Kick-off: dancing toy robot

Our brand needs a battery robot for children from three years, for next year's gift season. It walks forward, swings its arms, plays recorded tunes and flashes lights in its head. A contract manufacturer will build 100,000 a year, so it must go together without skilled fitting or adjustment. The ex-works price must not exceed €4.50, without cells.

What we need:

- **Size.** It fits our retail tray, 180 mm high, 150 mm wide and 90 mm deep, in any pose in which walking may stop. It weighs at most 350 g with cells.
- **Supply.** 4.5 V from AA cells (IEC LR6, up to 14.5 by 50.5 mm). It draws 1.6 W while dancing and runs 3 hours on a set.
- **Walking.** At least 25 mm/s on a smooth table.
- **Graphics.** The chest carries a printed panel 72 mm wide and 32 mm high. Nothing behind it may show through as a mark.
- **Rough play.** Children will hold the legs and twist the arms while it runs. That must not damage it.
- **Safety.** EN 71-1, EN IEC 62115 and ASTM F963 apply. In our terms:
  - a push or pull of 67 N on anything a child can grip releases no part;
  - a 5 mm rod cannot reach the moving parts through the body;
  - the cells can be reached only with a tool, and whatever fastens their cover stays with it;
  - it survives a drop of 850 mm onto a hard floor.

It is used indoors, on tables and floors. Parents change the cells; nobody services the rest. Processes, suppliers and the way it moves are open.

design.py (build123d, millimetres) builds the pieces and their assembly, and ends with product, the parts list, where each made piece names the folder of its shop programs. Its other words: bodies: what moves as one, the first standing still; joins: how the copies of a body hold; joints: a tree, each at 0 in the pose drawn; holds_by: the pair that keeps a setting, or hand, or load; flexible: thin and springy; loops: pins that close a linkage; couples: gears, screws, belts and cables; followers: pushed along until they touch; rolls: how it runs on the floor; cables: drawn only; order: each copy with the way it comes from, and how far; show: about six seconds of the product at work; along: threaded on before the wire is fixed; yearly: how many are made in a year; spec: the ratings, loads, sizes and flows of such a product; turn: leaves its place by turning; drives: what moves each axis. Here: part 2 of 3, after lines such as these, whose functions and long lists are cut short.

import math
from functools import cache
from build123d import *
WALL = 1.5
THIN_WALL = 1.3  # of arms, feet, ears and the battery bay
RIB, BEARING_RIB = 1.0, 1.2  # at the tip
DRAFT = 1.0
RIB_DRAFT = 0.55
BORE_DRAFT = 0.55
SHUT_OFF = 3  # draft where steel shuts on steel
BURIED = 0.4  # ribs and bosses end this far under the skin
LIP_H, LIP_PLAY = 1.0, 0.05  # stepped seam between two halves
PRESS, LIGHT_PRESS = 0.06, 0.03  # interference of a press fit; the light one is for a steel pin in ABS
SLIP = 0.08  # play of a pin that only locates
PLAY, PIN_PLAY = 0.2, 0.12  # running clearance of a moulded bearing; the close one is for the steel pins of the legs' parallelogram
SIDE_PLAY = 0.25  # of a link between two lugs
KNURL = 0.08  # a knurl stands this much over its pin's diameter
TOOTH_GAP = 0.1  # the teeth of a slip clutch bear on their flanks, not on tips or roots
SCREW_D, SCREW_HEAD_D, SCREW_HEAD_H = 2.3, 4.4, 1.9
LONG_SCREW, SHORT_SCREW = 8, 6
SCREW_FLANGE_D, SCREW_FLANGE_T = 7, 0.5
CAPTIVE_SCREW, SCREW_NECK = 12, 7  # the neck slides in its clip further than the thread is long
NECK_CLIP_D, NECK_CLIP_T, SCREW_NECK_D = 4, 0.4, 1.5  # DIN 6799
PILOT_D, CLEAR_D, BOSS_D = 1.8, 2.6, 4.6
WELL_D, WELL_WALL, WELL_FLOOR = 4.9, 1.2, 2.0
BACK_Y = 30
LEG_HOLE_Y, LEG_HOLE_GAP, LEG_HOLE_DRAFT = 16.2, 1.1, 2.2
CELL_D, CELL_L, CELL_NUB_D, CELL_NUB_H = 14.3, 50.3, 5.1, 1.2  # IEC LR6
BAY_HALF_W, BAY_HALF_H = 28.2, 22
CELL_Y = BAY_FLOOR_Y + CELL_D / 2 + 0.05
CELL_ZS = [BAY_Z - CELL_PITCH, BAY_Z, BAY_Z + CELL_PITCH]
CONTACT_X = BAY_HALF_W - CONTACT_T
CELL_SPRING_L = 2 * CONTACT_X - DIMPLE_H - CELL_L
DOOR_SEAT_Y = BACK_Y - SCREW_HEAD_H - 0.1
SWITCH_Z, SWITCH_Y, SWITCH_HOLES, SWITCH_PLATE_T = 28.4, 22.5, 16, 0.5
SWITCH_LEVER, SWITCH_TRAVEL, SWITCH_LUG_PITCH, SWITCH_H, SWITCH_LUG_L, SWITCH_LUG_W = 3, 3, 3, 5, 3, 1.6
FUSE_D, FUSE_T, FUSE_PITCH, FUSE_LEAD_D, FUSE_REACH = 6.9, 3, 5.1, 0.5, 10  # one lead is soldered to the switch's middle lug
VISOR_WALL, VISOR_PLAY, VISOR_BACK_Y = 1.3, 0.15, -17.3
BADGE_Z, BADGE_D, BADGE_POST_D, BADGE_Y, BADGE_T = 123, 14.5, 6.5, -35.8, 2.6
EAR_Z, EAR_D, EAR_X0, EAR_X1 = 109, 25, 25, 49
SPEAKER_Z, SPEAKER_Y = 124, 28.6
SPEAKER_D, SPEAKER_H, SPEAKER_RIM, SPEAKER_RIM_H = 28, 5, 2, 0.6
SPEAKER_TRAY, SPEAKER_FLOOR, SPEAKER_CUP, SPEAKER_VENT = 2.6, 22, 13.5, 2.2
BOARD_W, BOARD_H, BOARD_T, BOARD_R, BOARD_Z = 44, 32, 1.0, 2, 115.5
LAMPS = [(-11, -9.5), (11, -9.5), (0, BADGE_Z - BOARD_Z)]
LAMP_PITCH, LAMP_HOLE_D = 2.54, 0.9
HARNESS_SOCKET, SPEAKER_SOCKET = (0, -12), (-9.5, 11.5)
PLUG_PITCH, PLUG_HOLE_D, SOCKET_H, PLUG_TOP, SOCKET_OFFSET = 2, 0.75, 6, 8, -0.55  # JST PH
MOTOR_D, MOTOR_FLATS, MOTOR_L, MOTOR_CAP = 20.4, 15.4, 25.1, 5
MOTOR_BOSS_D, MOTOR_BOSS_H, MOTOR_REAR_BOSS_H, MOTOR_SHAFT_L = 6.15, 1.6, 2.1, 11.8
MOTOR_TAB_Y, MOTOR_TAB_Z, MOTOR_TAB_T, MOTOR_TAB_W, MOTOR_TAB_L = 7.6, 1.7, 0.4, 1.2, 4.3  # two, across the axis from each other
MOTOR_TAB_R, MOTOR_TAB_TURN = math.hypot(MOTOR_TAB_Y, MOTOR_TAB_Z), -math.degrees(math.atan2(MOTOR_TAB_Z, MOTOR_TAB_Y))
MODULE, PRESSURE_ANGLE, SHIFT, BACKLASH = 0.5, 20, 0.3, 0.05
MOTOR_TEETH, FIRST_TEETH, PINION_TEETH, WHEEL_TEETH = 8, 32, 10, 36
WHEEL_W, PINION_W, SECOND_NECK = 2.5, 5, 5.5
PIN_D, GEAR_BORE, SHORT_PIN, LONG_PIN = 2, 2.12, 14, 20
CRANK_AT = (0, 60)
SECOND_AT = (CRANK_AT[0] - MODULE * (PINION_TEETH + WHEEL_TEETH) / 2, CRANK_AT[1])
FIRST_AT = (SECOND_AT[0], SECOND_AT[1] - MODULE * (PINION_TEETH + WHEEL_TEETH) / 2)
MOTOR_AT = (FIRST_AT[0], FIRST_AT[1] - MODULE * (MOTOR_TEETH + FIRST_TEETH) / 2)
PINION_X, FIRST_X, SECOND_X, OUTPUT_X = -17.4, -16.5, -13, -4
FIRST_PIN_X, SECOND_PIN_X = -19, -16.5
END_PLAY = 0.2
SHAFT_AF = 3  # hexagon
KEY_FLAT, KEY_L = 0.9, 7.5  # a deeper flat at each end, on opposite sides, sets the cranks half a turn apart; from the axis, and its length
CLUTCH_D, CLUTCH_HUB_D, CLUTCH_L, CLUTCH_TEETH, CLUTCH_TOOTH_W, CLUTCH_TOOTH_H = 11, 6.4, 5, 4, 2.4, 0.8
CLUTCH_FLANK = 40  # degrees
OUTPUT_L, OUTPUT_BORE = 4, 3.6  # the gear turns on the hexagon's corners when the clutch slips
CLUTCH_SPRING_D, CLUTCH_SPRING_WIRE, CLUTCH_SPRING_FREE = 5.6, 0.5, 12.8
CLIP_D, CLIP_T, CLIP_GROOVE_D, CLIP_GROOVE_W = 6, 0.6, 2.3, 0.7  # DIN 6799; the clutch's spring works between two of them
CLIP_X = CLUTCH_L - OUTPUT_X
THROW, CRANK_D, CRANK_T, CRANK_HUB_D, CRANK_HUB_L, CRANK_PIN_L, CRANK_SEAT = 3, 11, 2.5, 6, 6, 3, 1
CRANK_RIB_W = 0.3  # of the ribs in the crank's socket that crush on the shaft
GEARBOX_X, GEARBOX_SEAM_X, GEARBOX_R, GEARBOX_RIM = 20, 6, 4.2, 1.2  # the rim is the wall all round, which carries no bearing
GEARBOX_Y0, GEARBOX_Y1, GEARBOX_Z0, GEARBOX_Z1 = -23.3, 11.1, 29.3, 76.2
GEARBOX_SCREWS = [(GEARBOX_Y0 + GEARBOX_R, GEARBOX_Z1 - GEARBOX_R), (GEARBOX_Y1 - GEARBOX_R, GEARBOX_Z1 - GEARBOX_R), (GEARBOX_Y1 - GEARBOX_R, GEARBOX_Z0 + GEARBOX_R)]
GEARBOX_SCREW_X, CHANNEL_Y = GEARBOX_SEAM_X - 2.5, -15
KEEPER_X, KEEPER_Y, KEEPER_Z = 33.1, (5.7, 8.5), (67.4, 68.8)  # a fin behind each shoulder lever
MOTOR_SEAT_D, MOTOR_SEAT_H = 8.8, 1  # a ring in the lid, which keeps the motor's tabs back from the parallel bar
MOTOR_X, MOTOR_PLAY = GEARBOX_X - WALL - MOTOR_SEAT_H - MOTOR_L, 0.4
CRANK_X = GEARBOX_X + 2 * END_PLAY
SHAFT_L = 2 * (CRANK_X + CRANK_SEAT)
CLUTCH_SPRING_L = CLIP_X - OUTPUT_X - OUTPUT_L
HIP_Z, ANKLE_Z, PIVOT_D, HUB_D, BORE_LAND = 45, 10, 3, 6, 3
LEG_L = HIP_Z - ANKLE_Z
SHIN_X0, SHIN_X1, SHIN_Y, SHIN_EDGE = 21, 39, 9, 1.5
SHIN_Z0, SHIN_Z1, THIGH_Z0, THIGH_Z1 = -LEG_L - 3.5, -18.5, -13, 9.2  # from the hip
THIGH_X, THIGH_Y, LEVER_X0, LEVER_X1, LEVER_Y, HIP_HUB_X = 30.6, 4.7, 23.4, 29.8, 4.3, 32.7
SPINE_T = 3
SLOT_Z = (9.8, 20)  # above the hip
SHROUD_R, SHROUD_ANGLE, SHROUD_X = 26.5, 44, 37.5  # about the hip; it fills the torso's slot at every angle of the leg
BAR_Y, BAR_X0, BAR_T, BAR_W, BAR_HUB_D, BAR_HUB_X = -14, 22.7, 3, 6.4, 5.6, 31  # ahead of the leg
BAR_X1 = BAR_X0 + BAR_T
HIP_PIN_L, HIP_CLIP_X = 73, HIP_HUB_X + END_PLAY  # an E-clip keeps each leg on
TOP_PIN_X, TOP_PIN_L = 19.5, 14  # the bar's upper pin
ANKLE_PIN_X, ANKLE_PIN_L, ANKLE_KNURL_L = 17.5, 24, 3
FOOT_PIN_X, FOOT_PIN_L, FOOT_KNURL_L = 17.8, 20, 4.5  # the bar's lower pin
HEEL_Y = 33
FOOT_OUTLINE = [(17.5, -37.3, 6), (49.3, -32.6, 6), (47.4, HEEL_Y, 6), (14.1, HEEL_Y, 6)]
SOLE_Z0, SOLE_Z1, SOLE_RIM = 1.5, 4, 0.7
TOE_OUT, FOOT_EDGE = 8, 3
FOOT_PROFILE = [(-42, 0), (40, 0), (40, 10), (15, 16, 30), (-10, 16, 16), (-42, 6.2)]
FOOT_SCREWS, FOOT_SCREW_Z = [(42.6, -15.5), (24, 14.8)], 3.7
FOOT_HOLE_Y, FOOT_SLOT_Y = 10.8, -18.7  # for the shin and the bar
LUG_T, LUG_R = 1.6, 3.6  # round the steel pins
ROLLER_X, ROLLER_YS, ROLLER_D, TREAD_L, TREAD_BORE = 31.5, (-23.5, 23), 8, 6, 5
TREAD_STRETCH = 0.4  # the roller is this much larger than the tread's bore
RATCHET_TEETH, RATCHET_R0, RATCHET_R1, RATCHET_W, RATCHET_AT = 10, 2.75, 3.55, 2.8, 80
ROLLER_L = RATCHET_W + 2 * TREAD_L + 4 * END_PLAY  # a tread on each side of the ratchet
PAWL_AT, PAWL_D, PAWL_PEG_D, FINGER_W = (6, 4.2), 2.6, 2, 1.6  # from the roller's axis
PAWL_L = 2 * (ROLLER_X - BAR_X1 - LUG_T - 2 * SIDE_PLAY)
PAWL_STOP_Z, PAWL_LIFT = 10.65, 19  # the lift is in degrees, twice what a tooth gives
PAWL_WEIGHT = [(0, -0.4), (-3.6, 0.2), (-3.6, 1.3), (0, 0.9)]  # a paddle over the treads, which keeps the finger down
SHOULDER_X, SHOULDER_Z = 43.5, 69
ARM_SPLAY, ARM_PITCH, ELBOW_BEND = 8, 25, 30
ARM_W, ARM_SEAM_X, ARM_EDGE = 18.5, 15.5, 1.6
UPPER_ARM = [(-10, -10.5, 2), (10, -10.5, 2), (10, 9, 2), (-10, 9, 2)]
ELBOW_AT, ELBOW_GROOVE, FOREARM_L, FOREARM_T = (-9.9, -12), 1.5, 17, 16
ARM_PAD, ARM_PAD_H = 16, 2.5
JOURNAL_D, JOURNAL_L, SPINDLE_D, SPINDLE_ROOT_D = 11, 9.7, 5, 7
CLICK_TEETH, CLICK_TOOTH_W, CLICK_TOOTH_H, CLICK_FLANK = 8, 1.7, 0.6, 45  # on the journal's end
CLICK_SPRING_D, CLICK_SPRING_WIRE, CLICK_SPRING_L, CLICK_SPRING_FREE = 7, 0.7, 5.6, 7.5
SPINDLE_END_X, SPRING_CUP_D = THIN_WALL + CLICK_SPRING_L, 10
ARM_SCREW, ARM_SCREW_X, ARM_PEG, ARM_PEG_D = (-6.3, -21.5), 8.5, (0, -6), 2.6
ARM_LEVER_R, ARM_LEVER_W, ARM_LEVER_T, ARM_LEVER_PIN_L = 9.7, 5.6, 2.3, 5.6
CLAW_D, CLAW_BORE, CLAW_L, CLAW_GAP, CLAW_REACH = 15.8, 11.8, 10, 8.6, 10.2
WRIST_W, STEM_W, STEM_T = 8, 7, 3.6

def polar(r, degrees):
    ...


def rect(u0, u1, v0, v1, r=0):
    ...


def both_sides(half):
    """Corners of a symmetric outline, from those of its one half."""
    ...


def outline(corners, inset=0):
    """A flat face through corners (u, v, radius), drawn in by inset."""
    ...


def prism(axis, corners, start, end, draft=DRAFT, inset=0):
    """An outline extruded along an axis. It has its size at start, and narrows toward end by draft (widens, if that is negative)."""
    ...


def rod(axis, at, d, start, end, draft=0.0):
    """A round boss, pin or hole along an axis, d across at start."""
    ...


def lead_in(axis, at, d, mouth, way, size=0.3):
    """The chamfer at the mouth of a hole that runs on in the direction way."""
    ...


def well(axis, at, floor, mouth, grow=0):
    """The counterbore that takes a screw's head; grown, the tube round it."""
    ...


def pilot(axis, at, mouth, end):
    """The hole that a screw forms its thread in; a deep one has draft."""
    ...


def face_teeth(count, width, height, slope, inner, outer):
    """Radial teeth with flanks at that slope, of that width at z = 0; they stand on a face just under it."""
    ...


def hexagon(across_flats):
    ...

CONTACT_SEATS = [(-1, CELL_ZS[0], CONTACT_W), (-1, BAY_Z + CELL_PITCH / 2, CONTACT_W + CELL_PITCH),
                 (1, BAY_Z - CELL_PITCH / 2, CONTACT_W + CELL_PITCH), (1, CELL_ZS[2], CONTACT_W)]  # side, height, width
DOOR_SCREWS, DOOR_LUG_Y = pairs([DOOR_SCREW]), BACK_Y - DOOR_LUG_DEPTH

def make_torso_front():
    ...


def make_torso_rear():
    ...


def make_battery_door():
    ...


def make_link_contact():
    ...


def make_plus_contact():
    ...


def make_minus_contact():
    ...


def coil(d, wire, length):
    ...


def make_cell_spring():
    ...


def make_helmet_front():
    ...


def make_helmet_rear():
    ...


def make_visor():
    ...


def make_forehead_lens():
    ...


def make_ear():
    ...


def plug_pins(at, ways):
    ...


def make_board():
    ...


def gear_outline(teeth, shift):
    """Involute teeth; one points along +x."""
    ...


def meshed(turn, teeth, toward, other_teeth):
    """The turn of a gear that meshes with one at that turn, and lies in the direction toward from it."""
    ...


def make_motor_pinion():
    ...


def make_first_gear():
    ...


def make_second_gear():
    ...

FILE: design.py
def make_output_gear():
    with BuildPart() as gear:
        extrude(gear_outline(WHEEL_TEETH, -SHIFT), WHEEL_W)
        add(rod("z", (0, 0), CLUTCH_HUB_D, WHEEL_W, OUTPUT_L, DRAFT))
        Hole(OUTPUT_BORE / 2)
        add(face_teeth(CLUTCH_TEETH, CLUTCH_TOOTH_W, CLUTCH_TOOTH_H, CLUTCH_FLANK, 2.5, CLUTCH_D / 2), mode=Mode.SUBTRACT)
    return gear.part


def make_clutch_hub():
    with BuildPart() as hub:  # z = 0 is the gear's face
        add(rod("z", (0, 0), CLUTCH_D, -TOOTH_GAP, -2.1, DRAFT))
        add(rod("z", (0, 0), CLUTCH_HUB_D, -2.1, -CLUTCH_L, DRAFT))
        add(face_teeth(CLUTCH_TEETH, CLUTCH_TOOTH_W, CLUTCH_TOOTH_H - TOOTH_GAP, CLUTCH_FLANK, 2.8, CLUTCH_D / 2 - 0.3))
        add(prism("z", hexagon(SHAFT_AF - PRESS), -CLUTCH_L, 1, 0), mode=Mode.SUBTRACT)
        add(lead_in("z", (0, 0), SHAFT_AF + 0.3, -CLUTCH_L, 1), mode=Mode.SUBTRACT)
    return hub.part


def make_clutch_spring():
    return coil(CLUTCH_SPRING_D, CLUTCH_SPRING_WIRE, CLUTCH_SPRING_L)


def clip_grooves(clip_x):
    """The grooves of two E-clips whose inner faces lie at that distance from the middle."""
    ends = [(side * (clip_x + CLIP_T - CLIP_GROOVE_W), side * (clip_x + CLIP_T)) for side in (1, -1)]
    return [rod("z", (0, 0), CLIP_D, inner, outer) - rod("z", (0, 0), CLIP_GROOVE_D, inner, outer) for inner, outer in ends]


def make_crank_shaft():
    with BuildPart() as shaft:
        extrude(outline(hexagon(SHAFT_AF)), SHAFT_L / 2, both=True)
        add(clip_grooves(CLIP_X), mode=Mode.SUBTRACT)
        add([prism("z", rect(-SHAFT_AF, SHAFT_AF, side * KEY_FLAT, side * SHAFT_AF), side * SHAFT_L / 2, side * (SHAFT_L / 2 - KEY_L), 0) for side in (1, -1)], mode=Mode.SUBTRACT)
    return shaft.part


def make_crank():
    with BuildPart() as crank:
        add(rod("z", (0, 0), CRANK_D, 0, CRANK_T, DRAFT))
        add(rod("z", (0, 0), CRANK_HUB_D, 0, -CRANK_HUB_L))
        add(rod("z", (0, THROW), PIVOT_D, CRANK_T, CRANK_T + CRANK_PIN_L))
        chamfer(crank.edges().group_by(Axis.Z)[-1], 0.3)
        socket = prism("z", hexagon(SHAFT_AF + SLIP), -CRANK_HUB_L, CRANK_SEAT, 0)
        add(socket.split(Plane((0, KEY_FLAT + SLIP / 2, 0), z_dir=(0, -1, 0))), mode=Mode.SUBTRACT)  # keyed toward the pin
        for turn, flat in ((90, KEY_FLAT), (210, SHAFT_AF / 2), (330, SHAFT_AF / 2)):  # zinc gives too little for a press fit all round
            add(Rot(0, 0, turn) * prism("z", rect(flat - PRESS / 2, flat + 0.3, -CRANK_RIB_W / 2, CRANK_RIB_W / 2), -CRANK_HUB_L, CRANK_SEAT, 0))
        add(lead_in("z", (0, 0), SHAFT_AF + 0.3, -CRANK_HUB_L, 1), mode=Mode.SUBTRACT)
    return crank.part


@cache
def gearbox_body(side, inset=0):
    """The right (-1) or left (1) half of the gearbox, solid."""
    with BuildPart() as body:
        add(prism("x", rect(GEARBOX_Y0, GEARBOX_Y1, GEARBOX_Z0, GEARBOX_Z1, GEARBOX_R), GEARBOX_SEAM_X, side * (GEARBOX_X - inset), inset=inset * GEARBOX_RIM / WALL))
        if not inset:
            fillet(body.faces().sort_by(Axis.X)[0 if side < 0 else -1].edges(), 0.8)
    return body.part.solid()


def gearbox_half(side):
    """What both halves have: the bearings of the crank and the hip pin, the seat of the bar's upper pin, and a fin that keeps the arm
    in the front shell's half bearing until the torso is closed."""
    inner, outer, shoulder_x, boss_x = side * (GEARBOX_X - WALL), side * GEARBOX_X, side * (SHIN_X0 - END_PLAY), side * (BAR_X0 - END_PLAY)
    with BuildPart() as half:
        add(gearbox_body(side))
        add(gearbox_body(side, WALL), mode=Mode.SUBTRACT)
        add(rod("x", CRANK_AT, CRANK_HUB_D + 2.8, inner, inner - side * 2.5, DRAFT))
        add([rod("x", (0, HIP_Z), 5.6, inner, inner - side * 3, DRAFT), rod("x", (0, HIP_Z), 5.6, outer, shoulder_x, DRAFT)])
        add(rod("x", (BAR_Y, HIP_Z), BAR_W, outer, boss_x, DRAFT))
        add(prism("x", rect(*KEEPER_Y, *KEEPER_Z), side * KEEPER_X, outer, -RIB_DRAFT))
        add(rod("x", CRANK_AT, CRANK_HUB_D + 0.15, outer, 0, -BORE_DRAFT), mode=Mode.SUBTRACT)
        add(rod("x", (0, HIP_Z), PIVOT_D + SLIP, shoulder_x, 0, -BORE_DRAFT), mode=Mode.SUBTRACT)
        add(rod("x", (BAR_Y, HIP_Z), PIVOT_D - LIGHT_PRESS, boss_x, side * TOP_PIN_X), mode=Mode.SUBTRACT)
        add([lead_in("x", CRANK_AT, CRANK_HUB_D + 0.15, outer, -side), lead_in("x", (0, HIP_Z), PIVOT_D + SLIP, shoulder_x, -side),
             lead_in("x", (BAR_Y, HIP_Z), PIVOT_D - LIGHT_PRESS, boss_x, -side)], mode=Mode.SUBTRACT)
    return half.part


def make_gearbox_case():
    inside, wall_x, stop_x = gearbox_body(-1, BURIED), WALL - GEARBOX_X, MOTOR_X - MOTOR_PLAY
    with BuildPart() as case:
        add(gearbox_half(-1))
        add([rod("x", at, WELL_D + 2 * WELL_WALL, GEARBOX_SEAM_X, -GEARBOX_X, -RIB_DRAFT) & inside for at in GEARBOX_SCREWS])
        # a trough round the pinion centres the motor's boss and stops its face
        trough = rod("x", MOTOR_AT, MOTOR_BOSS_D + 2.7, stop_x, wall_x, -RIB_DRAFT) - rod("x", MOTOR_AT, MOTOR_BOSS_D + 0.1, stop_x, wall_x, RIB_DRAFT)
        add(trough - prism("x", rect(MOTOR_AT[0] - 7, MOTOR_AT[0] + 7, MOTOR_AT[1] + 1.1, MOTOR_AT[1] + 8), stop_x, wall_x, RIB_DRAFT))
        add(rod("x", MOTOR_AT, PIN_D + 1, wall_x, -GEARBOX_X), mode=Mode.SUBTRACT)
        for at, gear_x, pin_x in ((FIRST_AT, FIRST_X, FIRST_PIN_X), (SECOND_AT, SECOND_X, SECOND_PIN_X)):
            add(rod("x", at, BOSS_D, gear_x - END_PLAY, wall_x, -DRAFT))
            add([rod("x", at, PIN_D + SLIP, gear_x, pin_x), lead_in("x", at, PIN_D + SLIP, gear_x - END_PLAY, -1)], mode=Mode.SUBTRACT)
        for at in GEARBOX_SCREWS:
            add([well("x", at, GEARBOX_SCREW_X, -GEARBOX_X - 1), rod("x", at, CLEAR_D, GEARBOX_SEAM_X, 0)], mode=Mode.SUBTRACT)
        for at in GEARBOX_SCREWS[::2]:  # seats of the lid's spigots
            add([rod("x", at, BOSS_D + 0.15, GEARBOX_SEAM_X, GEARBOX_SEAM_X - LIP_H - 0.1), lead_in("x", at, BOSS_D + 0.15, GEARBOX_SEAM_X, -1)], mode=Mode.SUBTRACT)
    return case.part


def motor_tab(side):
    """The place of the motor's rear (1) or front (-1) tab."""
    return MOTOR_AT[0] + side * MOTOR_TAB_Y, MOTOR_AT[1] + side * MOTOR_TAB_Z


def make_gearbox_lid():
    inside, wall_x, seat_x = gearbox_body(1, BURIED), GEARBOX_X - WALL, MOTOR_X + MOTOR_L
    first_end, second_end = FIRST_X + WHEEL_W + PINION_W + END_PLAY, SECOND_X + WHEEL_W + SECOND_NECK + PINION_W + END_PLAY
    with BuildPart() as lid:
        add(gearbox_half(1))
        for at in GEARBOX_SCREWS[::2]:  # spigots set the lid to the case
            add(rod("x", at, BOSS_D, GEARBOX_SEAM_X, GEARBOX_SEAM_X - LIP_H) - rod("x", at, CLEAR_D - 0.1, GEARBOX_SEAM_X, GEARBOX_SEAM_X - LIP_H))
        for at in GEARBOX_SCREWS:
            add(rod("x", at, 6.3, GEARBOX_SEAM_X, GEARBOX_X, -RIB_DRAFT) & inside)
            add(pilot("x", at, GEARBOX_SEAM_X, wall_x), mode=Mode.SUBTRACT)
        # two posts, tied by a rib, carry the gear pins; the lower one also lies over the motor's flat
        add(prism("x", rect(FIRST_AT[0] - RIB / 2, FIRST_AT[0] + RIB / 2, FIRST_AT[1], SECOND_AT[1]), second_end + 1, wall_x, -RIB_DRAFT))
        for at, end, pin_end in ((FIRST_AT, first_end, FIRST_PIN_X + SHORT_PIN), (SECOND_AT, second_end, SECOND_PIN_X + LONG_PIN)):
            add(rod("x", at, 3.9, end, wall_x, -RIB_DRAFT))
            add([rod("x", at, PIN_D + SLIP, end, pin_end + 0.4), lead_in("x", at, PIN_D + SLIP, end, 1)], mode=Mode.SUBTRACT)
        for side in (1, -1):  # a channel keeps the motor's leads off the crank
            add(prism("x", rect(CHANNEL_Y + side * 1.25, CHANNEL_Y + side * (1.25 + RIB), HIP_Z + 10, CRANK_AT[1] + 8), GEARBOX_X + 2.5, GEARBOX_X - BURIED, -DRAFT))
        # the seat of the 130 motor's rear boss, and a slot for each of its tabs
        add(rod("x", MOTOR_AT, MOTOR_SEAT_D, seat_x, wall_x, -DRAFT))
        add([rod("x", MOTOR_AT, MOTOR_BOSS_D + 0.1, seat_x, GEARBOX_X + 1), lead_in("x", MOTOR_AT, MOTOR_BOSS_D + 0.1, seat_x, 1)], mode=Mode.SUBTRACT)
        for y, z in map(motor_tab, (1, -1)):
            add(prism("x", rect(y - 0.9, y + 0.9, z - 1.8, z + 1.8, 0.5), wall_x - 0.5, GEARBOX_X + 1, 0), mode=Mode.SUBTRACT)
    return lid.part


def steel_pin(d, length, knurled=0):
    """knurled: for that length from z = 0."""
    with BuildPart() as pin:
        Cylinder(d / 2, length, align=(Align.CENTER, Align.CENTER, Align.MIN))
        chamfer(pin.edges().filter_by(GeomType.CIRCLE), d / 10)
        if knurled:
            add(rod("z", (0, 0), d + KNURL, d / 10, knurled))
    return pin.part


def make_hip_pin():
    with BuildPart() as pin:
        add(steel_pin(PIVOT_D, HIP_PIN_L))
        add([Pos(0, 0, HIP_PIN_L / 2) * groove for groove in clip_grooves(HIP_CLIP_X)], mode=Mode.SUBTRACT)
    return pin.part


# ---------------------------------------------------------------- legs and feet

def outer_edges(body, way):
    """The rim of the faces that look that way."""
    faces = [face for face in body.faces() if face.normal_at().dot(Vector(way)) > 0.5]
    return [edge for face in faces for edge in face.edges() if sum(edge in other.edges() for other in faces) == 1]


@cache
def leg_body(inset=0):
    """Shin and thigh as one, solid; z = 0 is the hip. The thigh lies inside the torso"""
    side_view = both_sides([(SHIN_Y, SHIN_Z0, 4.5), (SHIN_Y, SHIN_Z1, 20), (THIGH_Y, THIGH_Z1, 2)])
    front_view = [(0, -50), (SHIN_X1, -50), (SHIN_X1, SHIN_Z1, 3), (THIGH_X, THIGH_Z0, 3), (THIGH_X, 20), (0, 20)]
    with BuildPart() as body:
        add(prism("x", side_view, SHIN_X0, SHIN_X1 + 1, inset=inset))
        add(prism("y", front_view, -2 * SHIN_Y, 2 * SHIN_Y, 0, inset), mode=Mode.INTERSECT)
        if inset < SHIN_EDGE:
            fillet(outer_edges(body, (1, 0, 0)), SHIN_EDGE - inset)
    return body.part.solid()


def leg_reliefs():
    """The thigh stands back from the gearbox, for the crank and the leads; the front shroud is notched for the bar"""
    return [prism("y", [(SHIN_X0 - 1, SHIN_Z1 - 2), (LEVER_X0, SHIN_Z1 + 1.5), (LEVER_X0, 50), (SHIN_X0 - 1, 50)], -50, 50, 0),
            prism("x", rect(-50, 0.4 - SHIN_Y, -SHROUD_R, SHIN_Z1 + 2), SHIN_X0 - 1, BAR_X1 + 0.5, LEG_HOLE_DRAFT)]


def make_left_leg():
    inside, bore = leg_body(BURIED), PIVOT_D + PIN_PLAY
    ring = rod("x", (0, 0), 2 * SHROUD_R, SHIN_X0, SHROUD_X, RIB_DRAFT) - rod("x", (0, 0), 2 * (SHROUD_R - WALL), SHIN_X0, SHROUD_X, -RIB_DRAFT)
    sector = [(SHIN_Y - 1, -SHROUD_R - 5), polar(SHROUD_R + 5, SHROUD_ANGLE - 90), polar(SHROUD_R - 5, SHROUD_ANGLE - 90), (SHIN_Y - 1, 5 - SHROUD_R)]
    with BuildPart() as leg:
        add(leg_body())
        add(leg_body(WALL), mode=Mode.SUBTRACT)
        add([ring & prism("x", [(way * y, z) for y, z in sector], SHIN_X0, SHROUD_X) for way in (1, -1)])
        add(leg_reliefs(), mode=Mode.SUBTRACT)
        # a spine from ankle to hip, thick where the thigh is slim, and ribs across the hip's hub
        add(prism("x", both_sides([(RIB / 2, -LEG_L), (RIB / 2, SHIN_Z1 - 2), (SPINE_T / 2, THIGH_Z0 + 2), (SPINE_T / 2, 0)]), SHIN_X0 + 0.3, SHIN_X1, -RIB_DRAFT) & inside)
        add([prism("x", rib, LEVER_X0, THIGH_X, -RIB_DRAFT) & inside for rib in (rect(-WALL / 2, WALL / 2, 0, THIGH_Z1), rect(-SHIN_Y, SHIN_Y, -WALL / 2, WALL / 2))])
        # the lever, with its slot for the crank and the shoulder lever
        add(prism("x", both_sides([(LEVER_Y, THIGH_Z1 - 1.2), (LEVER_Y, SLOT_Z[1] + 2.4, 4)]), LEVER_X0, LEVER_X1))
        add(prism("x", rect(-(PIVOT_D + PLAY) / 2, (PIVOT_D + PLAY) / 2, *SLOT_Z, 1.5), LEVER_X0, LEVER_X1, -RIB_DRAFT), mode=Mode.SUBTRACT)
        add([rod("x", (0, 0), HUB_D, start, THIGH_X - 1, -DRAFT) for start in (SHIN_X0, HIP_HUB_X)])
        add(rod("x", (0, -LEG_L), HUB_D - 0.4, SHIN_X0, SHIN_X1 - 1, -RIB_DRAFT))
        for at, end in (((0, 0), HIP_HUB_X), ((0, -LEG_L), SHIN_X1)):  # each bore has a straight land, and draft to both ends
            x0, x1 = (SHIN_X0 + end - BORE_LAND) / 2, (SHIN_X0 + end + BORE_LAND) / 2
            add([rod("x", at, bore, x0, x1), rod("x", at, bore, x0, SHIN_X0, -BORE_DRAFT), rod("x", at, bore, x1, end, -BORE_DRAFT)], mode=Mode.SUBTRACT)
            add(lead_in("x", at, bore + 0.1, SHIN_X0, 1), mode=Mode.SUBTRACT)
    return leg.part


def make_right_leg():
    return mirror(make_left_leg(), Plane.YZ)


def make_parallel_bar():
    bore, hub_x = PIVOT_D + PIN_PLAY, BAR_HUB_X - BAR_X0
    with BuildPart() as bar:
        with BuildSketch(Plane.YZ):
            SlotCenterPoint((0, -LEG_L / 2), (0, 0), BAR_W)
        extrude(amount=BAR_T)
        add(rod("x", (0, 0), BAR_HUB_D, hub_x, BAR_T, -DRAFT))  # spaces it from the torso's rails
        add([rod("x", at, bore, 0, hub_x) for at in ((0, 0), (0, -LEG_L))], mode=Mode.SUBTRACT)
        add([lead_in("x", (0, 0), bore, hub_x, -1), lead_in("x", (0, -LEG_L), bore, 0, 1)], mode=Mode.SUBTRACT)
    return bar.part


SOLE_FLOOR_Z, LUG_Z = SOLE_Z0 + THIN_WALL, ANKLE_Z - LUG_R
AXLE_AT = [(y, ROLLER_D / 2) for y in ROLLER_YS]
PAWL_PEG_AT = [(y + PAWL_AT[0], z + PAWL_AT[1]) for y, z in AXLE_AT]


def beside(length, thickness):
    """From and to, along x, of the two ribs that a roller or a pawl of that length runs between."""
    return [(ROLLER_X + way * (length / 2 + SIDE_PLAY), ROLLER_X + way * (length / 2 + SIDE_PLAY + thickness)) for way in (1, -1)]


def pivot_slot(at, mouth, reach):
    """The seat of an axle or a pawl's pegs: a slot that is open downward, with a lead-in."""
    (y, z), r = at, (PIN_D + PLAY) / 2
    flanks = both_sides([(r + 0.4, mouth - 0.1), (r, mouth + 0.3), (r, z)])
    return rod("x", at, 2 * r, ROLLER_X - reach, ROLLER_X + reach).fuse(prism("x", [(y + u, v) for u, v in flanks], ROLLER_X - reach, ROLLER_X + reach, 0))


def foot_bores():
    """The closed bores of the ankle pin and the bar's lower pin, which enter from the foot's inner side"""
    return [rod("x", (y, ANKLE_Z), PIVOT_D + 0.6, x - 0.3, -10, -DRAFT).fuse(lead_in("x", (y, ANKLE_Z), PIVOT_D, x - 0.3, 1), rod("x", (y, ANKLE_Z), PIVOT_D, x - 0.3, x + length))
            for y, x, length in ((0, ANKLE_PIN_X, ANKLE_PIN_L), (BAR_Y, FOOT_PIN_X, FOOT_PIN_L))]


@cache
def foot_body(inset=0):
    with BuildPart() as body:
        add(prism("z", FOOT_OUTLINE, SOLE_Z1, 20, 3, SOLE_RIM + inset))
        add(Pos(30, 0, 0) * Rot(0, 0, TOE_OUT) * prism("x", FOOT_PROFILE, -30, 30, 0, inset), mode=Mode.INTERSECT)
        fillet(outer_edges(body, (0, 0, 1)), FOOT_EDGE - inset)
    return body.part.solid()


def make_left_foot():
    inside, boss_z, axle_z = foot_body(BURIED), FOOT_SCREW_Z + WALL, SOLE_FLOOR_Z + 0.05
    shin_x0, shin_x1, bar_x0, bar_x1 = SHIN_X0 - SIDE_PLAY, SHIN_X1 + SIDE_PLAY, BAR_X0 - SIDE_PLAY, BAR_X1 + SIDE_PLAY
    (front_y, _), (rear_y, _) = PAWL_PEG_AT
    lugs = [rect(0, shin_x0, -LUG_R, LUG_R), rect(shin_x1, shin_x1 + LUG_T, -LUG_R, LUG_R), rect(shin_x1 + LUG_T / 2, 60, -RIB / 2, RIB / 2),  # the ankle's, tied to the walls
            rect(bar_x0 - LUG_T, bar_x0, BAR_Y - LUG_R, -FOOT_HOLE_Y), rect(bar_x1 + LUG_T / 2, 60, -FOOT_HOLE_Y - RIB, -FOOT_HOLE_Y),  # the bar's, and a rib across
            *[rect(*xs, front_y - 2.2, -FOOT_HOLE_Y) for xs in beside(PAWL_L, LUG_T)],  # these carry the bar's pin and the front pawl
            *[rect(*xs, rear_y - 2.2, HEEL_Y) for xs in beside(PAWL_L, BEARING_RIB)]]
    with BuildPart() as foot:
        add(foot_body())
        add(foot_body(THIN_WALL), mode=Mode.SUBTRACT)
        add([prism("z", lug, LUG_Z, 17, -RIB_DRAFT) & inside for lug in lugs])
        for axle, pegs in zip(AXLE_AT, PAWL_PEG_AT):  # pawl and roller drop into the upturned foot, and the sole shuts them in
            for xs in beside(ROLLER_L, RIB):
                rib = prism("z", rect(*xs, axle[0] - 3, axle[0] + 3), axle_z, 17, -RIB_DRAFT)
                add([rib & inside, rib.split(Plane.XY.offset(SOLE_Z1), Keep.BOTTOM)])
            add([pivot_slot(axle, axle_z, LONG_PIN / 2), pivot_slot(pegs, LUG_Z, PAWL_L / 2 + LUG_T + 0.5)], mode=Mode.SUBTRACT)
            # a stop over the pawl, so that it falls back after the toy was upside down
            add(prism("z", rect(ROLLER_X - 2, ROLLER_X + 2, axle[0] + 2.5, axle[0] + 2.5 + RIB), PAWL_STOP_Z, 17, -DRAFT) & inside)
        for at in FOOT_SCREWS:
            add(rod("z", at, BOSS_D, boss_z, 17, -DRAFT) & inside)
            add(pilot("z", at, boss_z, 17) & foot_body(THIN_WALL), mode=Mode.SUBTRACT)
        add([prism("z", hole, LUG_Z, 18, RIB_DRAFT) for hole in (rect(shin_x0, shin_x1, -FOOT_HOLE_Y, FOOT_HOLE_Y), rect(bar_x0, bar_x1, FOOT_SLOT_Y, 0))], mode=Mode.SUBTRACT)
        add(foot_bores(), mode=Mode.SUBTRACT)
    return foot.part


def make_right_foot():
    return mirror(make_left_foot(), Plane.YZ)


def make_left_sole():
    boss_z, spigot = FOOT_SCREW_Z + WALL, SOLE_RIM + THIN_WALL + 0.15
    with BuildPart() as sole:
        add(prism("z", FOOT_OUTLINE, SOLE_Z1, SOLE_Z0, 3))
        fillet(sole.faces().sort_by(Axis.Z)[0].edges(), 0.8)
        add(prism("z", FOOT_OUTLINE, SOLE_Z1, SOLE_Z1 + LIP_H, 3, spigot))
        add(prism("z", FOOT_OUTLINE, SOLE_Z1 + LIP_H, SOLE_FLOOR_Z, DRAFT, spigot + 0.9), mode=Mode.SUBTRACT)
        for y, z in PAWL_PEG_AT:  # posts close the pawls' slots
            add([prism("z", rect(*xs, y - 0.9, y + 0.9), z - (PAWL_PEG_D + PLAY) / 2, SOLE_FLOOR_Z - 0.1, -RIB_DRAFT) for xs in beside(PAWL_L, BEARING_RIB)])
        for y in ROLLER_YS:
            add(prism("z", rect(ROLLER_X - ROLLER_L / 2 - 0.4, ROLLER_X + ROLLER_L / 2 + 0.4, y - 4.3, y + 4.3), SOLE_FLOOR_Z + 0.1, 0, 0), mode=Mode.SUBTRACT)
        for at in FOOT_SCREWS:
            add(rod("z", at, WELL_D + 2 * WELL_WALL, boss_z, SOLE_FLOOR_Z - 0.1, -DRAFT))
            add([well("z", at, FOOT_SCREW_Z, 0), rod("z", at, CLEAR_D, 0, boss_z)], mode=Mode.SUBTRACT)
    return sole.part


def make_right_sole():
    return mirror(make_left_sole(), Plane.YZ)


def make_roller():
    teeth = [polar(r, RATCHET_AT + 360 * k / RATCHET_TEETH) for k in range(RATCHET_TEETH) for r in (RATCHET_R0, RATCHET_R1)]
    with BuildPart() as roller:
        extrude(outline(teeth), RATCHET_W / 2, both=True)
        add([rod("z", (0, 0), TREAD_BORE + TREAD_STRETCH, way * RATCHET_W / 2, way * ROLLER_L / 2, RIB_DRAFT) for way in (1, -1)])
        Hole((PIN_D - PRESS) / 2)
        add([rod("z", (0, 0), PIN_D - PRESS, RATCHET_W / 2, -ROLLER_L / 2, -BORE_DRAFT), lead_in("z", (0, 0), PIN_D + 0.1, -ROLLER_L / 2, 1)], mode=Mode.SUBTRACT)
    return roller.part


def make_tread():
    return coil(ROLLER_D, (ROLLER_D - TREAD_BORE) / 2, TREAD_L)


def make_pawl():
    root, ramp = Vector(*polar(RATCHET_R0, RATCHET_AT)), Vector(*polar(RATCHET_R1, RATCHET_AT - 360 / RATCHET_TEETH))
    tip = root + (ramp - root) * 0.1 - Vector(*PAWL_AT)
    with BuildPart() as pawl:
        with BuildSketch():
            Polygon((tip.X, tip.Y), (0, -PAWL_D / 2 + 0.2), (0, PAWL_D / 2 - 0.2), PAWL_WEIGHT[2], (tip.X + 0.2, tip.Y + 1), align=None)
            Circle(PAWL_D / 2)
        extrude(amount=FINGER_W / 2)
        add([prism("z", PAWL_WEIGHT, FINGER_W / 2, PAWL_L / 2 - 0.4, RIB_DRAFT), rod("z", (0, 0), PAWL_D, FINGER_W / 2, PAWL_L / 2, RIB_DRAFT)])
        add(rod("z", (0, 0), PAWL_PEG_D, PAWL_L / 2, PAWL_L / 2 + LUG_T))
        mirror(about=Plane.XY)
    return pawl.part


# ---------------------------------------------------------------- arms

ALONG_FOREARM, ACROSS_FOREARM = Vector(*polar(1, 270 - ELBOW_BEND)), Vector(*polar(1, -ELBOW_BEND))
WRIST_FRONT = Vector(*ELBOW_AT) + ALONG_FOREARM * FOREARM_L
WRIST_REAR = WRIST_FRONT + ACROSS_FOREARM * FOREARM_T
FOREARM = [(*ELBOW_AT, 2), (WRIST_FRONT.X, WRIST_FRONT.Y, 2), (WRIST_REAR.X, WRIST_REAR.Y, 2), (ELBOW_AT[0] + FOREARM_T / ACROSS_FOREARM.X, ELBOW_AT[1], 2)]
CLAW_AT = (WRIST_FRONT + WRIST_REAR) / 2 + ALONG_FOREARM * CLAW_REACH
CLAW = Pos(ARM_W / 2, CLAW_AT.X, CLAW_AT.Y) * Rot(90 - ELBOW_BEND, 0, 0)  # in the arm: y runs up the forearm


@cache
def arm_body(part, inset=0):
    """The arm's deep inner part (-1) or its cover (1), solid."""
    def reach(back):
        return ARM_W - back - inset if part > 0 else back + inset

    with BuildPart() as body:
        for side_view in (UPPER_ARM, FOREARM):
            block = prism("x", side_view, ARM_SEAM_X, reach(0), inset=inset)
            add(block.fillet(ARM_EDGE - inset, block.faces().sort_by(Axis.X)[0 if part < 0 else -1].edges()) if inset < THIN_WALL else block)
        if part < 0 or not inset:
            add(prism("x", rect(-6.5, 4.5, ELBOW_AT[1] - 5, ELBOW_AT[1] + 6), ARM_SEAM_X, reach(ELBOW_GROOVE), inset=inset))
        if part > 0:
            pad = prism("x", rect(-ARM_PAD / 2, ARM_PAD / 2, -ARM_PAD / 2 - 0.5, ARM_PAD / 2 - 0.5, 2), ARM_SEAM_X + 1, reach(-ARM_PAD_H), 2, inset)
            add(pad.fillet(1, pad.faces().sort_by(Axis.X)[-1].edges()) if not inset else pad)
    return body.part


def wrist_slot():
    """The notch in the forearm's end that the claw's stem slides into."""
    return CLAW * prism("x", rect(CLAW_REACH - 1.2, CLAW_REACH + 2.8, -STEM_T / 2 - 0.1, STEM_T / 2 + 0.1), -STEM_W / 2 - 0.1, ARM_W, -SHUT_OFF)

def make_left_arm():
    boss_x = ARM_SCREW_X + WALL
    with BuildPart() as arm:
        add(arm_body(-1))
        add(arm_body(-1, THIN_WALL), mode=Mode.SUBTRACT)
        # the journal runs through both of the torso's bearings; a cup round the spring and four gussets lead its load into the walls
        add([rod("x", (0, 0), JOURNAL_D, 0, TOOTH_GAP - JOURNAL_L, RIB_DRAFT), rod("x", (0, 0), SPRING_CUP_D, SPINDLE_END_X, 1, -DRAFT)])
        add([Rot(turn, 0, 0) * prism("x", rect(-15, 15, -RIB / 2, RIB / 2), SPINDLE_END_X, 1, -RIB_DRAFT) & arm_body(-1, BURIED) for turn in (45, -45)])
        add(rod("x", (0, 0), CLICK_SPRING_D + 0.6, THIN_WALL, SPINDLE_END_X + 1, -DRAFT), mode=Mode.SUBTRACT)
        add([rod("x", (0, 0), SPINDLE_ROOT_D + PLAY, TOOTH_GAP - JOURNAL_L, 0, BORE_DRAFT), rod("x", (0, 0), SPINDLE_D + PLAY, 0, THIN_WALL)], mode=Mode.SUBTRACT)
        teeth = face_teeth(CLICK_TEETH, CLICK_TOOTH_W, CLICK_TOOTH_H - TOOTH_GAP, CLICK_FLANK, SPINDLE_ROOT_D / 2 + 0.3, JOURNAL_D / 2 - 0.25)
        add([on_axis(-JOURNAL_L, (0, 0), ARM_PITCH, -1) * tooth for tooth in teeth])
        add([rod("x", ARM_PEG, ARM_PEG_D + 0.6, ARM_SEAM_X - 0.1, 1, -RIB_DRAFT), rod("x", ARM_PEG, ARM_PEG_D, ARM_SEAM_X - 0.1, ARM_SEAM_X + 2.4)])
        add(rod("x", ARM_SCREW, WELL_D + 2 * WELL_WALL, boss_x + 1, 1, -DRAFT))
        add([well("x", ARM_SCREW, ARM_SCREW_X, -1), rod("x", ARM_SCREW, CLEAR_D, 0, boss_x), rod("x", ARM_SCREW, BOSS_D + 0.2, boss_x, ARM_SEAM_X)], mode=Mode.SUBTRACT)
        add(wrist_slot(), mode=Mode.SUBTRACT)
    return arm.part


def make_right_arm():
    return mirror(make_left_arm(), Plane.YZ)


def make_left_arm_cover():
    boss_x = ARM_SCREW_X + WALL
    with BuildPart() as cover:
        add(arm_body(1))
        add(arm_body(1, THIN_WALL), mode=Mode.SUBTRACT)
        add(rod("x", ARM_SCREW, BOSS_D, boss_x, ARM_W - 1, -DRAFT))
        add(pilot("x", ARM_SCREW, boss_x, ARM_W - THIN_WALL), mode=Mode.SUBTRACT)
        add(rod("x", ARM_PEG, ARM_PEG_D + 2.2, ARM_SEAM_X, ARM_W + ARM_PAD_H, -DRAFT) & arm_body(1, BURIED))
        add([rod("x", ARM_PEG, ARM_PEG_D + SLIP, ARM_SEAM_X, ARM_W + 1), lead_in("x", ARM_PEG, ARM_PEG_D + SLIP, ARM_SEAM_X, 1)], mode=Mode.SUBTRACT)
        add(CLAW * prism("x", rect(CLAW_REACH, CLAW_REACH + THIN_WALL, -STEM_T / 2 - 0.5, STEM_T / 2 + 0.5), ARM_SEAM_X - ARM_W / 2, STEM_W / 2 + 0.1, SHUT_OFF))  # shuts the claw in
    return cover.part


def make_right_arm_cover():
    return mirror(make_left_arm_cover(), Plane.YZ)


def make_claw():
    head_y = CLAW_REACH + THIN_WALL + 0.3
    with BuildPart() as claw:
        add(rod("z", (0, 0), CLAW_D, 0, CLAW_L / 2, DRAFT))
        add(prism("z", rect(-WRIST_W / 2, WRIST_W / 2, 0, CLAW_REACH - 0.05), 0, CLAW_L / 2 - 0.6))
        add(rod("z", (0, 0), CLAW_BORE, 0, CLAW_L / 2, -DRAFT), mode=Mode.SUBTRACT)
        add(prism("z", rect(-CLAW_GAP / 2, CLAW_GAP / 2, -CLAW_D, 0), 0, CLAW_L / 2, -DRAFT), mode=Mode.SUBTRACT)
        tips = [edge for edge in claw.edges() if edge.center().Y < -3 and 1 < edge.center().Z < CLAW_L / 2 - 1]
        fillet(tips, 0.7)
        add(prism("z", rect(-STEM_W / 2, STEM_W / 2, CLAW_REACH - 1, head_y + 1), 0, STEM_T / 2))  # stem and head
        add(prism("z", rect(-STEM_W / 2 - 0.5, STEM_W / 2 + 0.5, head_y, head_y + 1.6), 0, STEM_T / 2 + 2))
        mirror(about=Plane.XY)
    return claw.part


ARM_LEVER_PIN = (-JOURNAL_L - ARM_LEVER_T - ARM_LEVER_PIN_L, 0, -ARM_LEVER_R)  # its end


def make_shoulder_lever():
    inner_x, pilot_end = -JOURNAL_L - ARM_LEVER_T, SPINDLE_END_X - LONG_SCREW - 0.8
    with BuildPart() as lever:
        with BuildSketch(Plane.YZ.offset(inner_x)):
            Circle((JOURNAL_D - PLAY) / 2)
            SlotCenterPoint((0, -ARM_LEVER_R / 2), (0, 0), ARM_LEVER_W)
        extrude(amount=ARM_LEVER_T)
        grooves = face_teeth(CLICK_TEETH, CLICK_TOOTH_W, CLICK_TOOTH_H, CLICK_FLANK, SPINDLE_ROOT_D / 2 + 0.1, JOURNAL_D / 2 + 0.1)
        add([on_axis(-JOURNAL_L, (0, 0), side=-1) * groove for groove in grooves], mode=Mode.SUBTRACT)
        add([rod("x", (0, 0), SPINDLE_ROOT_D, -JOURNAL_L, -0.3, BORE_DRAFT), rod("x", (0, 0), SPINDLE_D, -0.3, SPINDLE_END_X, BORE_DRAFT)])
        add(rod("x", (0, -ARM_LEVER_R), PIVOT_D, inner_x, ARM_LEVER_PIN[0]))
        chamfer(lever.edges().group_by(Axis.X)[0] + lever.edges().group_by(Axis.X)[-1], 0.3)
        add([rod("x", (0, 0), SPINDLE_ROOT_D - 3, inner_x, pilot_end - 1.5, DRAFT), pilot("x", (0, 0), SPINDLE_END_X, pilot_end)], mode=Mode.SUBTRACT)
    return lever.part


def make_shoulder_spring():
    return coil(CLICK_SPRING_D, CLICK_SPRING_WIRE, CLICK_SPRING_L)


# ---------------------------------------------------------------- bought parts

def make_screw(length, neck=0, flange=False):
    """Pan head, cross recess; a captive screw has a neck under its head."""
    r, head = SCREW_D / 2, SCREW_HEAD_D / 2
    shank = [(r, -neck), (SCREW_NECK_D / 2, -neck), (SCREW_NECK_D / 2, 0)] if neck else [(r, 0)]
    with BuildPart() as screw:
        with BuildSketch(Plane.XZ):
            add(outline([(0, -length), (0.25, -length), (r, 1.8 - length), *shank, (head, 0), (head, SCREW_HEAD_H, 0.8), (0, SCREW_HEAD_H)]))
        revolve(axis=Axis.Z)
        if flange:
            add(rod("z", (0, 0), SCREW_FLANGE_D, 0, SCREW_FLANGE_T))
        with Locations((0, 0, SCREW_HEAD_H)):
            Box(2.4, 0.6, 2.2, mode=Mode.SUBTRACT)
            Box(0.6, 2.4, 2.2, mode=Mode.SUBTRACT)
    return screw.part


def make_clip(d, groove_d, thickness):
    with BuildPart() as clip:
        with BuildSketch():
            Circle(d / 2)
            Circle(groove_d / 2, mode=Mode.SUBTRACT)
            Rectangle(d, 0.85 * groove_d, align=(Align.MIN, Align.CENTER), mode=Mode.SUBTRACT)
        extrude(amount=thickness)
    return clip.part


def make_fuse():
    with BuildPart() as fuse:  # its leads lie at z = 0
        with Locations((0, 0, 0.8 - FUSE_T / 2)):
            Cylinder(FUSE_D / 2, FUSE_T)
        fillet(fuse.edges().filter_by(GeomType.CIRCLE), 0.7)
        add([rod("y", (side * FUSE_PITCH / 2, 0), FUSE_LEAD_D, 0, FUSE_REACH) for side in (1, -1)])
    return fuse.part


def make_cell():
    with BuildPart() as cell:
        Cylinder(CELL_D / 2, CELL_L - CELL_NUB_H, align=(Align.CENTER, Align.CENTER, Align.MIN))
        chamfer(cell.edges().filter_by(GeomType.CIRCLE), 0.5)
        Cylinder(CELL_NUB_D / 2, CELL_L, align=(Align.CENTER, Align.CENTER, Align.MIN))
    return cell.part


def make_motor():
    with BuildPart() as motor:
        for less, top, length in ((0, 0, MOTOR_L - MOTOR_CAP), (0.6, MOTOR_CAP - MOTOR_L, MOTOR_CAP)):  # can, end cap
            with BuildSketch(Plane.XY.offset(top)):
                Circle((MOTOR_D - less) / 2)
                Rectangle(MOTOR_D + 1, MOTOR_FLATS - less, mode=Mode.INTERSECT)
            extrude(amount=-length)
        fillet(motor.faces().sort_by(Axis.Z)[-1].edges(), 0.9)
        add([rod("z", (0, 0), MOTOR_BOSS_D, 0, MOTOR_BOSS_H), rod("z", (0, 0), MOTOR_BOSS_D, -MOTOR_L, -MOTOR_L - MOTOR_REAR_BOSS_H)])
        add(rod("z", (0, 0), PIN_D + 0.04, MOTOR_BOSS_H, -6), mode=Mode.SUBTRACT)
        with Locations((0, 0, -MOTOR_L)), PolarLocations(MOTOR_TAB_R, 2, MOTOR_TAB_TURN):
            Box(MOTOR_TAB_T, MOTOR_TAB_W, MOTOR_TAB_L, align=(Align.CENTER, Align.CENTER, Align.MAX))
    return motor.part


def make_motor_shaft():
    with BuildPart() as shaft:
        add(rod("z", (0, 0), PIN_D, -5.9, MOTOR_SHAFT_L))
        chamfer(shaft.edges().group_by(Axis.Z)[-1], 0.2)
    return shaft.part


def make_motor_capacitor():
    with BuildPart() as capacitor:
        Cylinder(2.2, 1.8)
        fillet(capacitor.edges().filter_by(GeomType.CIRCLE), 0.6)
        add(rod("x", (0, 0), 0.5, MOTOR_TAB_T / 2 - MOTOR_TAB_R, MOTOR_TAB_R - MOTOR_TAB_T / 2))
    return capacitor.part


def make_switch_body():
    with BuildPart() as body:  # the plate's face is z = 0
        with BuildSketch():
            RectangleRounded(SWITCH_HOLES + 5, 5.8, 1)
            with GridLocations(SWITCH_HOLES, 0, 2, 1):
                Circle(CLEAR_D / 2, mode=Mode.SUBTRACT)
        extrude(amount=-SWITCH_PLATE_T)
        Box(10.6, 5.6, SWITCH_H, align=(Align.CENTER, Align.CENTER, Align.MAX))
        Box(SWITCH_LEVER + SWITCH_TRAVEL + 0.1, SWITCH_LEVER + 0.2, 6, mode=Mode.SUBTRACT)
        with Locations((0, 0, -SWITCH_H)), GridLocations(SWITCH_LUG_PITCH, 0, 3, 1):
            Box(0.4, SWITCH_LUG_W, SWITCH_LUG_L, align=(Align.CENTER, Align.CENTER, Align.MAX))
    return body.part


def make_switch_lever():
    with BuildPart() as lever:
        add(prism("z", rect(-SWITCH_LEVER / 2, SWITCH_LEVER / 2, -SWITCH_LEVER / 2, SWITCH_LEVER / 2), -2.95, BACK_Y - SWITCH_Y + 1.5, 0))
        chamfer(lever.edges().group_by(Axis.Z)[-1], 0.4)
    return lever.part


def make_lamp():
    with BuildPart() as lamp:
        Cylinder(1.5, 5.2, align=(Align.CENTER, Align.CENTER, Align.MIN))
        fillet(lamp.edges().group_by(Axis.Z)[-1], 1.4)
        Cylinder(1.9, 1, align=(Align.CENTER, Align.CENTER, Align.MIN))
        with GridLocations(LAMP_PITCH, 0, 2, 1):
            Box(0.5, 0.5, 4, align=(Align.CENTER, Align.CENTER, Align.MAX))
    return lamp.part


def plug_outline(ways, grow=0):
    """The plug's nose, with the key on one side."""
    half = (ways - 1) * PLUG_PITCH / 2 + 1.4 + grow
    return both_sides([(0.6 + grow, SOCKET_OFFSET + 1.9 + grow), (0.6 + grow, SOCKET_OFFSET + 1.3 + grow), (half, SOCKET_OFFSET + 1.3 + grow), (half, SOCKET_OFFSET - 1.7 - grow)])


def make_socket(ways):
    with BuildPart() as socket:
        with Locations((0, SOCKET_OFFSET, 0)):
            Box((ways - 1) * PLUG_PITCH + 3.9, 4.5, SOCKET_H, align=(Align.CENTER, Align.CENTER, Align.MIN))
        add(prism("z", plug_outline(ways), 1.5, SOCKET_H, 0), mode=Mode.SUBTRACT)
        with Locations(*plug_pins((0, 0), ways)):
            Box(0.5, 0.5, 3.2, align=(Align.CENTER, Align.CENTER, Align.MAX))
    return socket.part


def make_plug(ways):
    with BuildPart() as plug:
        add(prism("z", plug_outline(ways, 0.01), 1.5, PLUG_TOP, 0))
        with Locations((0, SOCKET_OFFSET, PLUG_TOP)):
            Box((ways - 1) * PLUG_PITCH + 3.8, 4.4, 1, align=(Align.CENTER, Align.CENTER, Align.MAX))
    return plug.part


def make_speaker_basket():
    a, b, g = SPEAKER_D / 2 - SPEAKER_RIM - 0.8, SPEAKER_FLOOR / 2, -SPEAKER_RIM_H
    with BuildPart() as basket:
        with BuildSketch(Plane.XZ):
            add(outline([(0, -SPEAKER_TRAY), (b, -SPEAKER_TRAY), (a, g), (SPEAKER_D / 2, g), (SPEAKER_D / 2, g - 0.5), (a + 0.5, g - 0.5), (b + 0.4, -SPEAKER_TRAY - 0.5), (0, -SPEAKER_TRAY - 0.5)]))
        revolve(axis=Axis.Z)
        with PolarLocations((SPEAKER_CUP + SPEAKER_FLOOR) / 4, 6):
            Hole(SPEAKER_VENT / 2)
        add(rod("z", (0, 0), SPEAKER_CUP, -SPEAKER_H, -SPEAKER_TRAY))
        fillet(basket.edges().group_by(Axis.Z)[0], 0.5)
        add(rod("z", (0, 0), SPEAKER_D, g, 0) - rod("z", (0, 0), SPEAKER_D - 2 * SPEAKER_RIM, g, 0))  # gasket
        with Locations((0, -(SPEAKER_FLOOR + SPEAKER_CUP) / 4, -SPEAKER_TRAY - 0.5)):  # solder pads
            Box(5, 3.6, 0.6, align=(Align.CENTER, Align.CENTER, Align.MAX))
    return basket.part


def make_speaker_cone():
    a, g, c, low = SPEAKER_D / 2 - SPEAKER_RIM, -SPEAKER_RIM_H, SPEAKER_CUP * 0.36, 0.6 - SPEAKER_TRAY
    line = [(a - 0.02, g), (a - 2.8, g), (c, low), (c / 2, low + 0.9), (0, low + 1.2)]
    with BuildPart() as cone:
        with BuildSketch(Plane.XZ):
            add(outline(line + [(r, z + 0.25) for r, z in reversed(line)]))
        revolve(axis=Axis.Z)
    return cone.part


# ---------------------------------------------------------------- places

def on_axis(x, at, turn=0, side=1):
    """A piece whose z runs along x (against it on the side -1), turned about x."""
    return Pos(x, *at) * Rot(turn, 0, 0) * Plane((0, 0, 0), x_dir=(0, 1, 0), z_dir=(side, 0, 0)).location


def facing(origin, z_dir, x_dir=None):
    return Plane(origin, x_dir=x_dir, z_dir=z_dir).location


def arm_place(side):
    return Pos(side * SHOULDER_X, 0, SHOULDER_Z) * Rot(0, -side * ARM_SPLAY, 0) * Rot(-ARM_PITCH, 0, 0)


def point(place, *local):
    return [round(v, 3) for v in (place * Pos(*local)).position]


def direction(place, *local):
    return [round(v, 5) for v in (place * Pos(*local)).position - place.position]


SIDES = {"left": 1, "right": -1}
BOARD = facing((0, VISOR_BACK_Y, BOARD_Z), (0, 1, 0), (-1, 0, 0))
SPEAKER = facing((0, SPEAKER_Y, SPEAKER_Z), (0, 1, 0), (-1, 0, 0))
SWITCH = facing((0, SWITCH_Y, SWITCH_Z), (0, 1, 0), (1, 0, 0))
LUG_Y = SWITCH_Y - SWITCH_H - SWITCH_LUG_L
FUSE = Pos(-FUSE_PITCH / 2, LUG_Y + 2 - FUSE_REACH, SWITCH_Z - (SWITCH_LUG_W + FUSE_LEAD_D) / 2)
MOTOR = on_axis(MOTOR_X, MOTOR_AT, side=-1)
SECOND_TURN = meshed(0, WHEEL_TEETH, 180, PINION_TEETH)
FIRST_TURN = meshed(SECOND_TURN, WHEEL_TEETH, 270, PINION_TEETH)
PINION_TURN = meshed(FIRST_TURN, FIRST_TEETH, 270, MOTOR_TEETH)
ROLLERS = [(side * ROLLER_X, at) for side in (1, -1) for at in AXLE_AT]
PAWLS = [(side * ROLLER_X, at) for side in (1, -1) for at in PAWL_PEG_AT]
CELLS = list(zip((-1, 1, -1), CELL_ZS))  # the side that each cell's plus points to


def contact_place(side, z, x_dir):
    return facing((side * BAY_HALF_W, CELL_Y, z), (-side, 0, 0), (0, 0, x_dir))


if __name__ == "__main__":
    long_screw, short_screw, flanged_screw = make_screw(LONG_SCREW), make_screw(SHORT_SCREW), make_screw(LONG_SCREW, flange=True)
    door_screw, door_clip = make_screw(CAPTIVE_SCREW, neck=SCREW_NECK), make_clip(NECK_CLIP_D, SCREW_NECK_D, NECK_CLIP_T)
    clip, shoulder_spring = make_clip(CLIP_D, CLIP_GROOVE_D, CLIP_T), make_shoulder_spring()
    long_pin, top_pin = steel_pin(PIN_D, LONG_PIN), steel_pin(PIVOT_D, TOP_PIN_L)
    ankle_pin, foot_pin = steel_pin(PIVOT_D, ANKLE_PIN_L, ANKLE_KNURL_L), steel_pin(PIVOT_D, FOOT_PIN_L, FOOT_KNURL_L)
    ear, claw, crank, lever, bar, lamp = make_ear(), make_claw(), make_crank(), make_shoulder_lever(), make_parallel_bar(), make_lamp()
    roller, tread, pawl, cell, cell_spring, link = make_roller(), make_tread(), make_pawl(), make_cell(), make_cell_spring(), make_link_contact()
    assembly = Compound(children=[
        Location() * make_torso_front(),  # Torso front-1
        Location() * make_torso_rear(),  # Torso rear-1
        Location() * make_battery_door(),  # Battery door-1
        *[facing((x, DOOR_SEAT_Y, z), (0, 1, 0)) * door_screw for x, z in DOOR_SCREWS],  # Door screw
        *[facing((x, DOOR_SEAT_Y - WALL, z), (0, -1, 0), (0, 0, 1)) * door_clip for x, z in DOOR_SCREWS],  # Door clip
        *[contact_place(side, z, 1) * link for side, z, width in CONTACT_SEATS[1:3]],  # Link contact
        contact_place(-1, CELL_ZS[0], -1) * make_plus_contact(),  # Plus contact-1
        contact_place(1, CELL_ZS[2], 1) * make_minus_contact(),  # Minus contact-1
        *[on_axis(-side * CONTACT_X, (CELL_Y, z), side=side) * cell_spring for side, z in CELLS],  # Cell spring
        *[on_axis(side * (CELL_SPRING_L - CONTACT_X), (CELL_Y, z), side=side) * cell for side, z in CELLS],  # Cell
        SWITCH * make_switch_body(),  # Slide switch body-1
        SWITCH * Pos(-SWITCH_TRAVEL / 2, 0, 0) * make_switch_lever(),  # Slide switch lever-1
        FUSE * make_fuse(),  # Fuse-1
        Location() * make_helmet_front(),  # Helmet front-1
        Location() * make_helmet_rear(),  # Helmet rear-1
        Location() * make_visor(),  # Visor-1
        facing((0, BADGE_Y + BADGE_T, BADGE_Z), (0, -1, 0)) * make_forehead_lens(),  # Forehead lens-1
        *[on_axis(side * EAR_X0, (0, EAR_Z), side=side) * ear for side in (1, -1)],  # Ear
        BOARD * make_board(),  # Circuit board-1
        *[BOARD * Pos(*at, 0) * Rot(180, 0, 0) * lamp for at in LAMPS],  # LED
        BOARD * Pos(*HARNESS_SOCKET, BOARD_T) * make_socket(4),  # Harness socket-1
        BOARD * Pos(*HARNESS_SOCKET, BOARD_T) * make_plug(4),  # Harness plug-1
        BOARD * Pos(*SPEAKER_SOCKET, BOARD_T) * make_socket(2),  # Speaker socket-1
        BOARD * Pos(*SPEAKER_SOCKET, BOARD_T) * make_plug(2),  # Speaker plug-1
        SPEAKER * make_speaker_basket(),  # Speaker-1
        SPEAKER * make_speaker_cone(),  # Speaker cone-1
        Location() * make_gearbox_case(),  # Gearbox case-1
        Location() * make_gearbox_lid(),  # Gearbox lid-1
        MOTOR * make_motor(),  # Motor-1
        MOTOR * make_motor_shaft(),  # Motor shaft-1
        MOTOR * Pos(0, 0, 0.6 - MOTOR_L - MOTOR_TAB_L) * Rot(0, 0, MOTOR_TAB_TURN) * make_motor_capacitor(),  # Motor capacitor-1
        on_axis(PINION_X, MOTOR_AT, PINION_TURN) * make_motor_pinion(),  # Motor pinion-1
        on_axis(FIRST_X, FIRST_AT, FIRST_TURN) * make_first_gear(),  # First gear-1
        on_axis(SECOND_X, SECOND_AT, SECOND_TURN) * make_second_gear(),  # Second gear-1
        on_axis(FIRST_PIN_X, FIRST_AT) * steel_pin(PIN_D, SHORT_PIN),  # First gear pin-1
        on_axis(SECOND_PIN_X, SECOND_AT) * long_pin,  # Second gear pin-1
        on_axis(OUTPUT_X, CRANK_AT) * make_output_gear(),  # Output gear-1
        on_axis(OUTPUT_X, CRANK_AT) * make_clutch_hub(),  # Clutch hub-1
        on_axis(OUTPUT_X + OUTPUT_L, CRANK_AT) * make_clutch_spring(),  # Clutch spring-1
        on_axis(0, CRANK_AT) * make_crank_shaft(),  # Crank shaft-1
        *[on_axis(side * CLIP_X, CRANK_AT, side=side) * clip for side in (-1, 1)],  # Clutch clip
        *[on_axis(side * CRANK_X, CRANK_AT, side=side) * crank for side in (1, -1)],  # Crank
        on_axis(-HIP_PIN_L / 2, (0, HIP_Z)) * make_hip_pin(),  # Hip pin-1
        *[on_axis(side * HIP_CLIP_X, (0, HIP_Z), side=side) * clip for side in (1, -1)],  # Hip clip
        Pos(0, 0, HIP_Z) * make_left_leg(),  # Left leg-1
        Pos(0, 0, HIP_Z) * make_right_leg(),  # Right leg-1
        *[Pos(side * BAR_X0, BAR_Y, HIP_Z) * Rot(0, 0, 90 - 90 * side) * bar for side in (1, -1)],  # Parallel bar
        *[on_axis(side * TOP_PIN_X, (BAR_Y, HIP_Z), side=side) * top_pin for side in (1, -1)],  # Upper bar pin
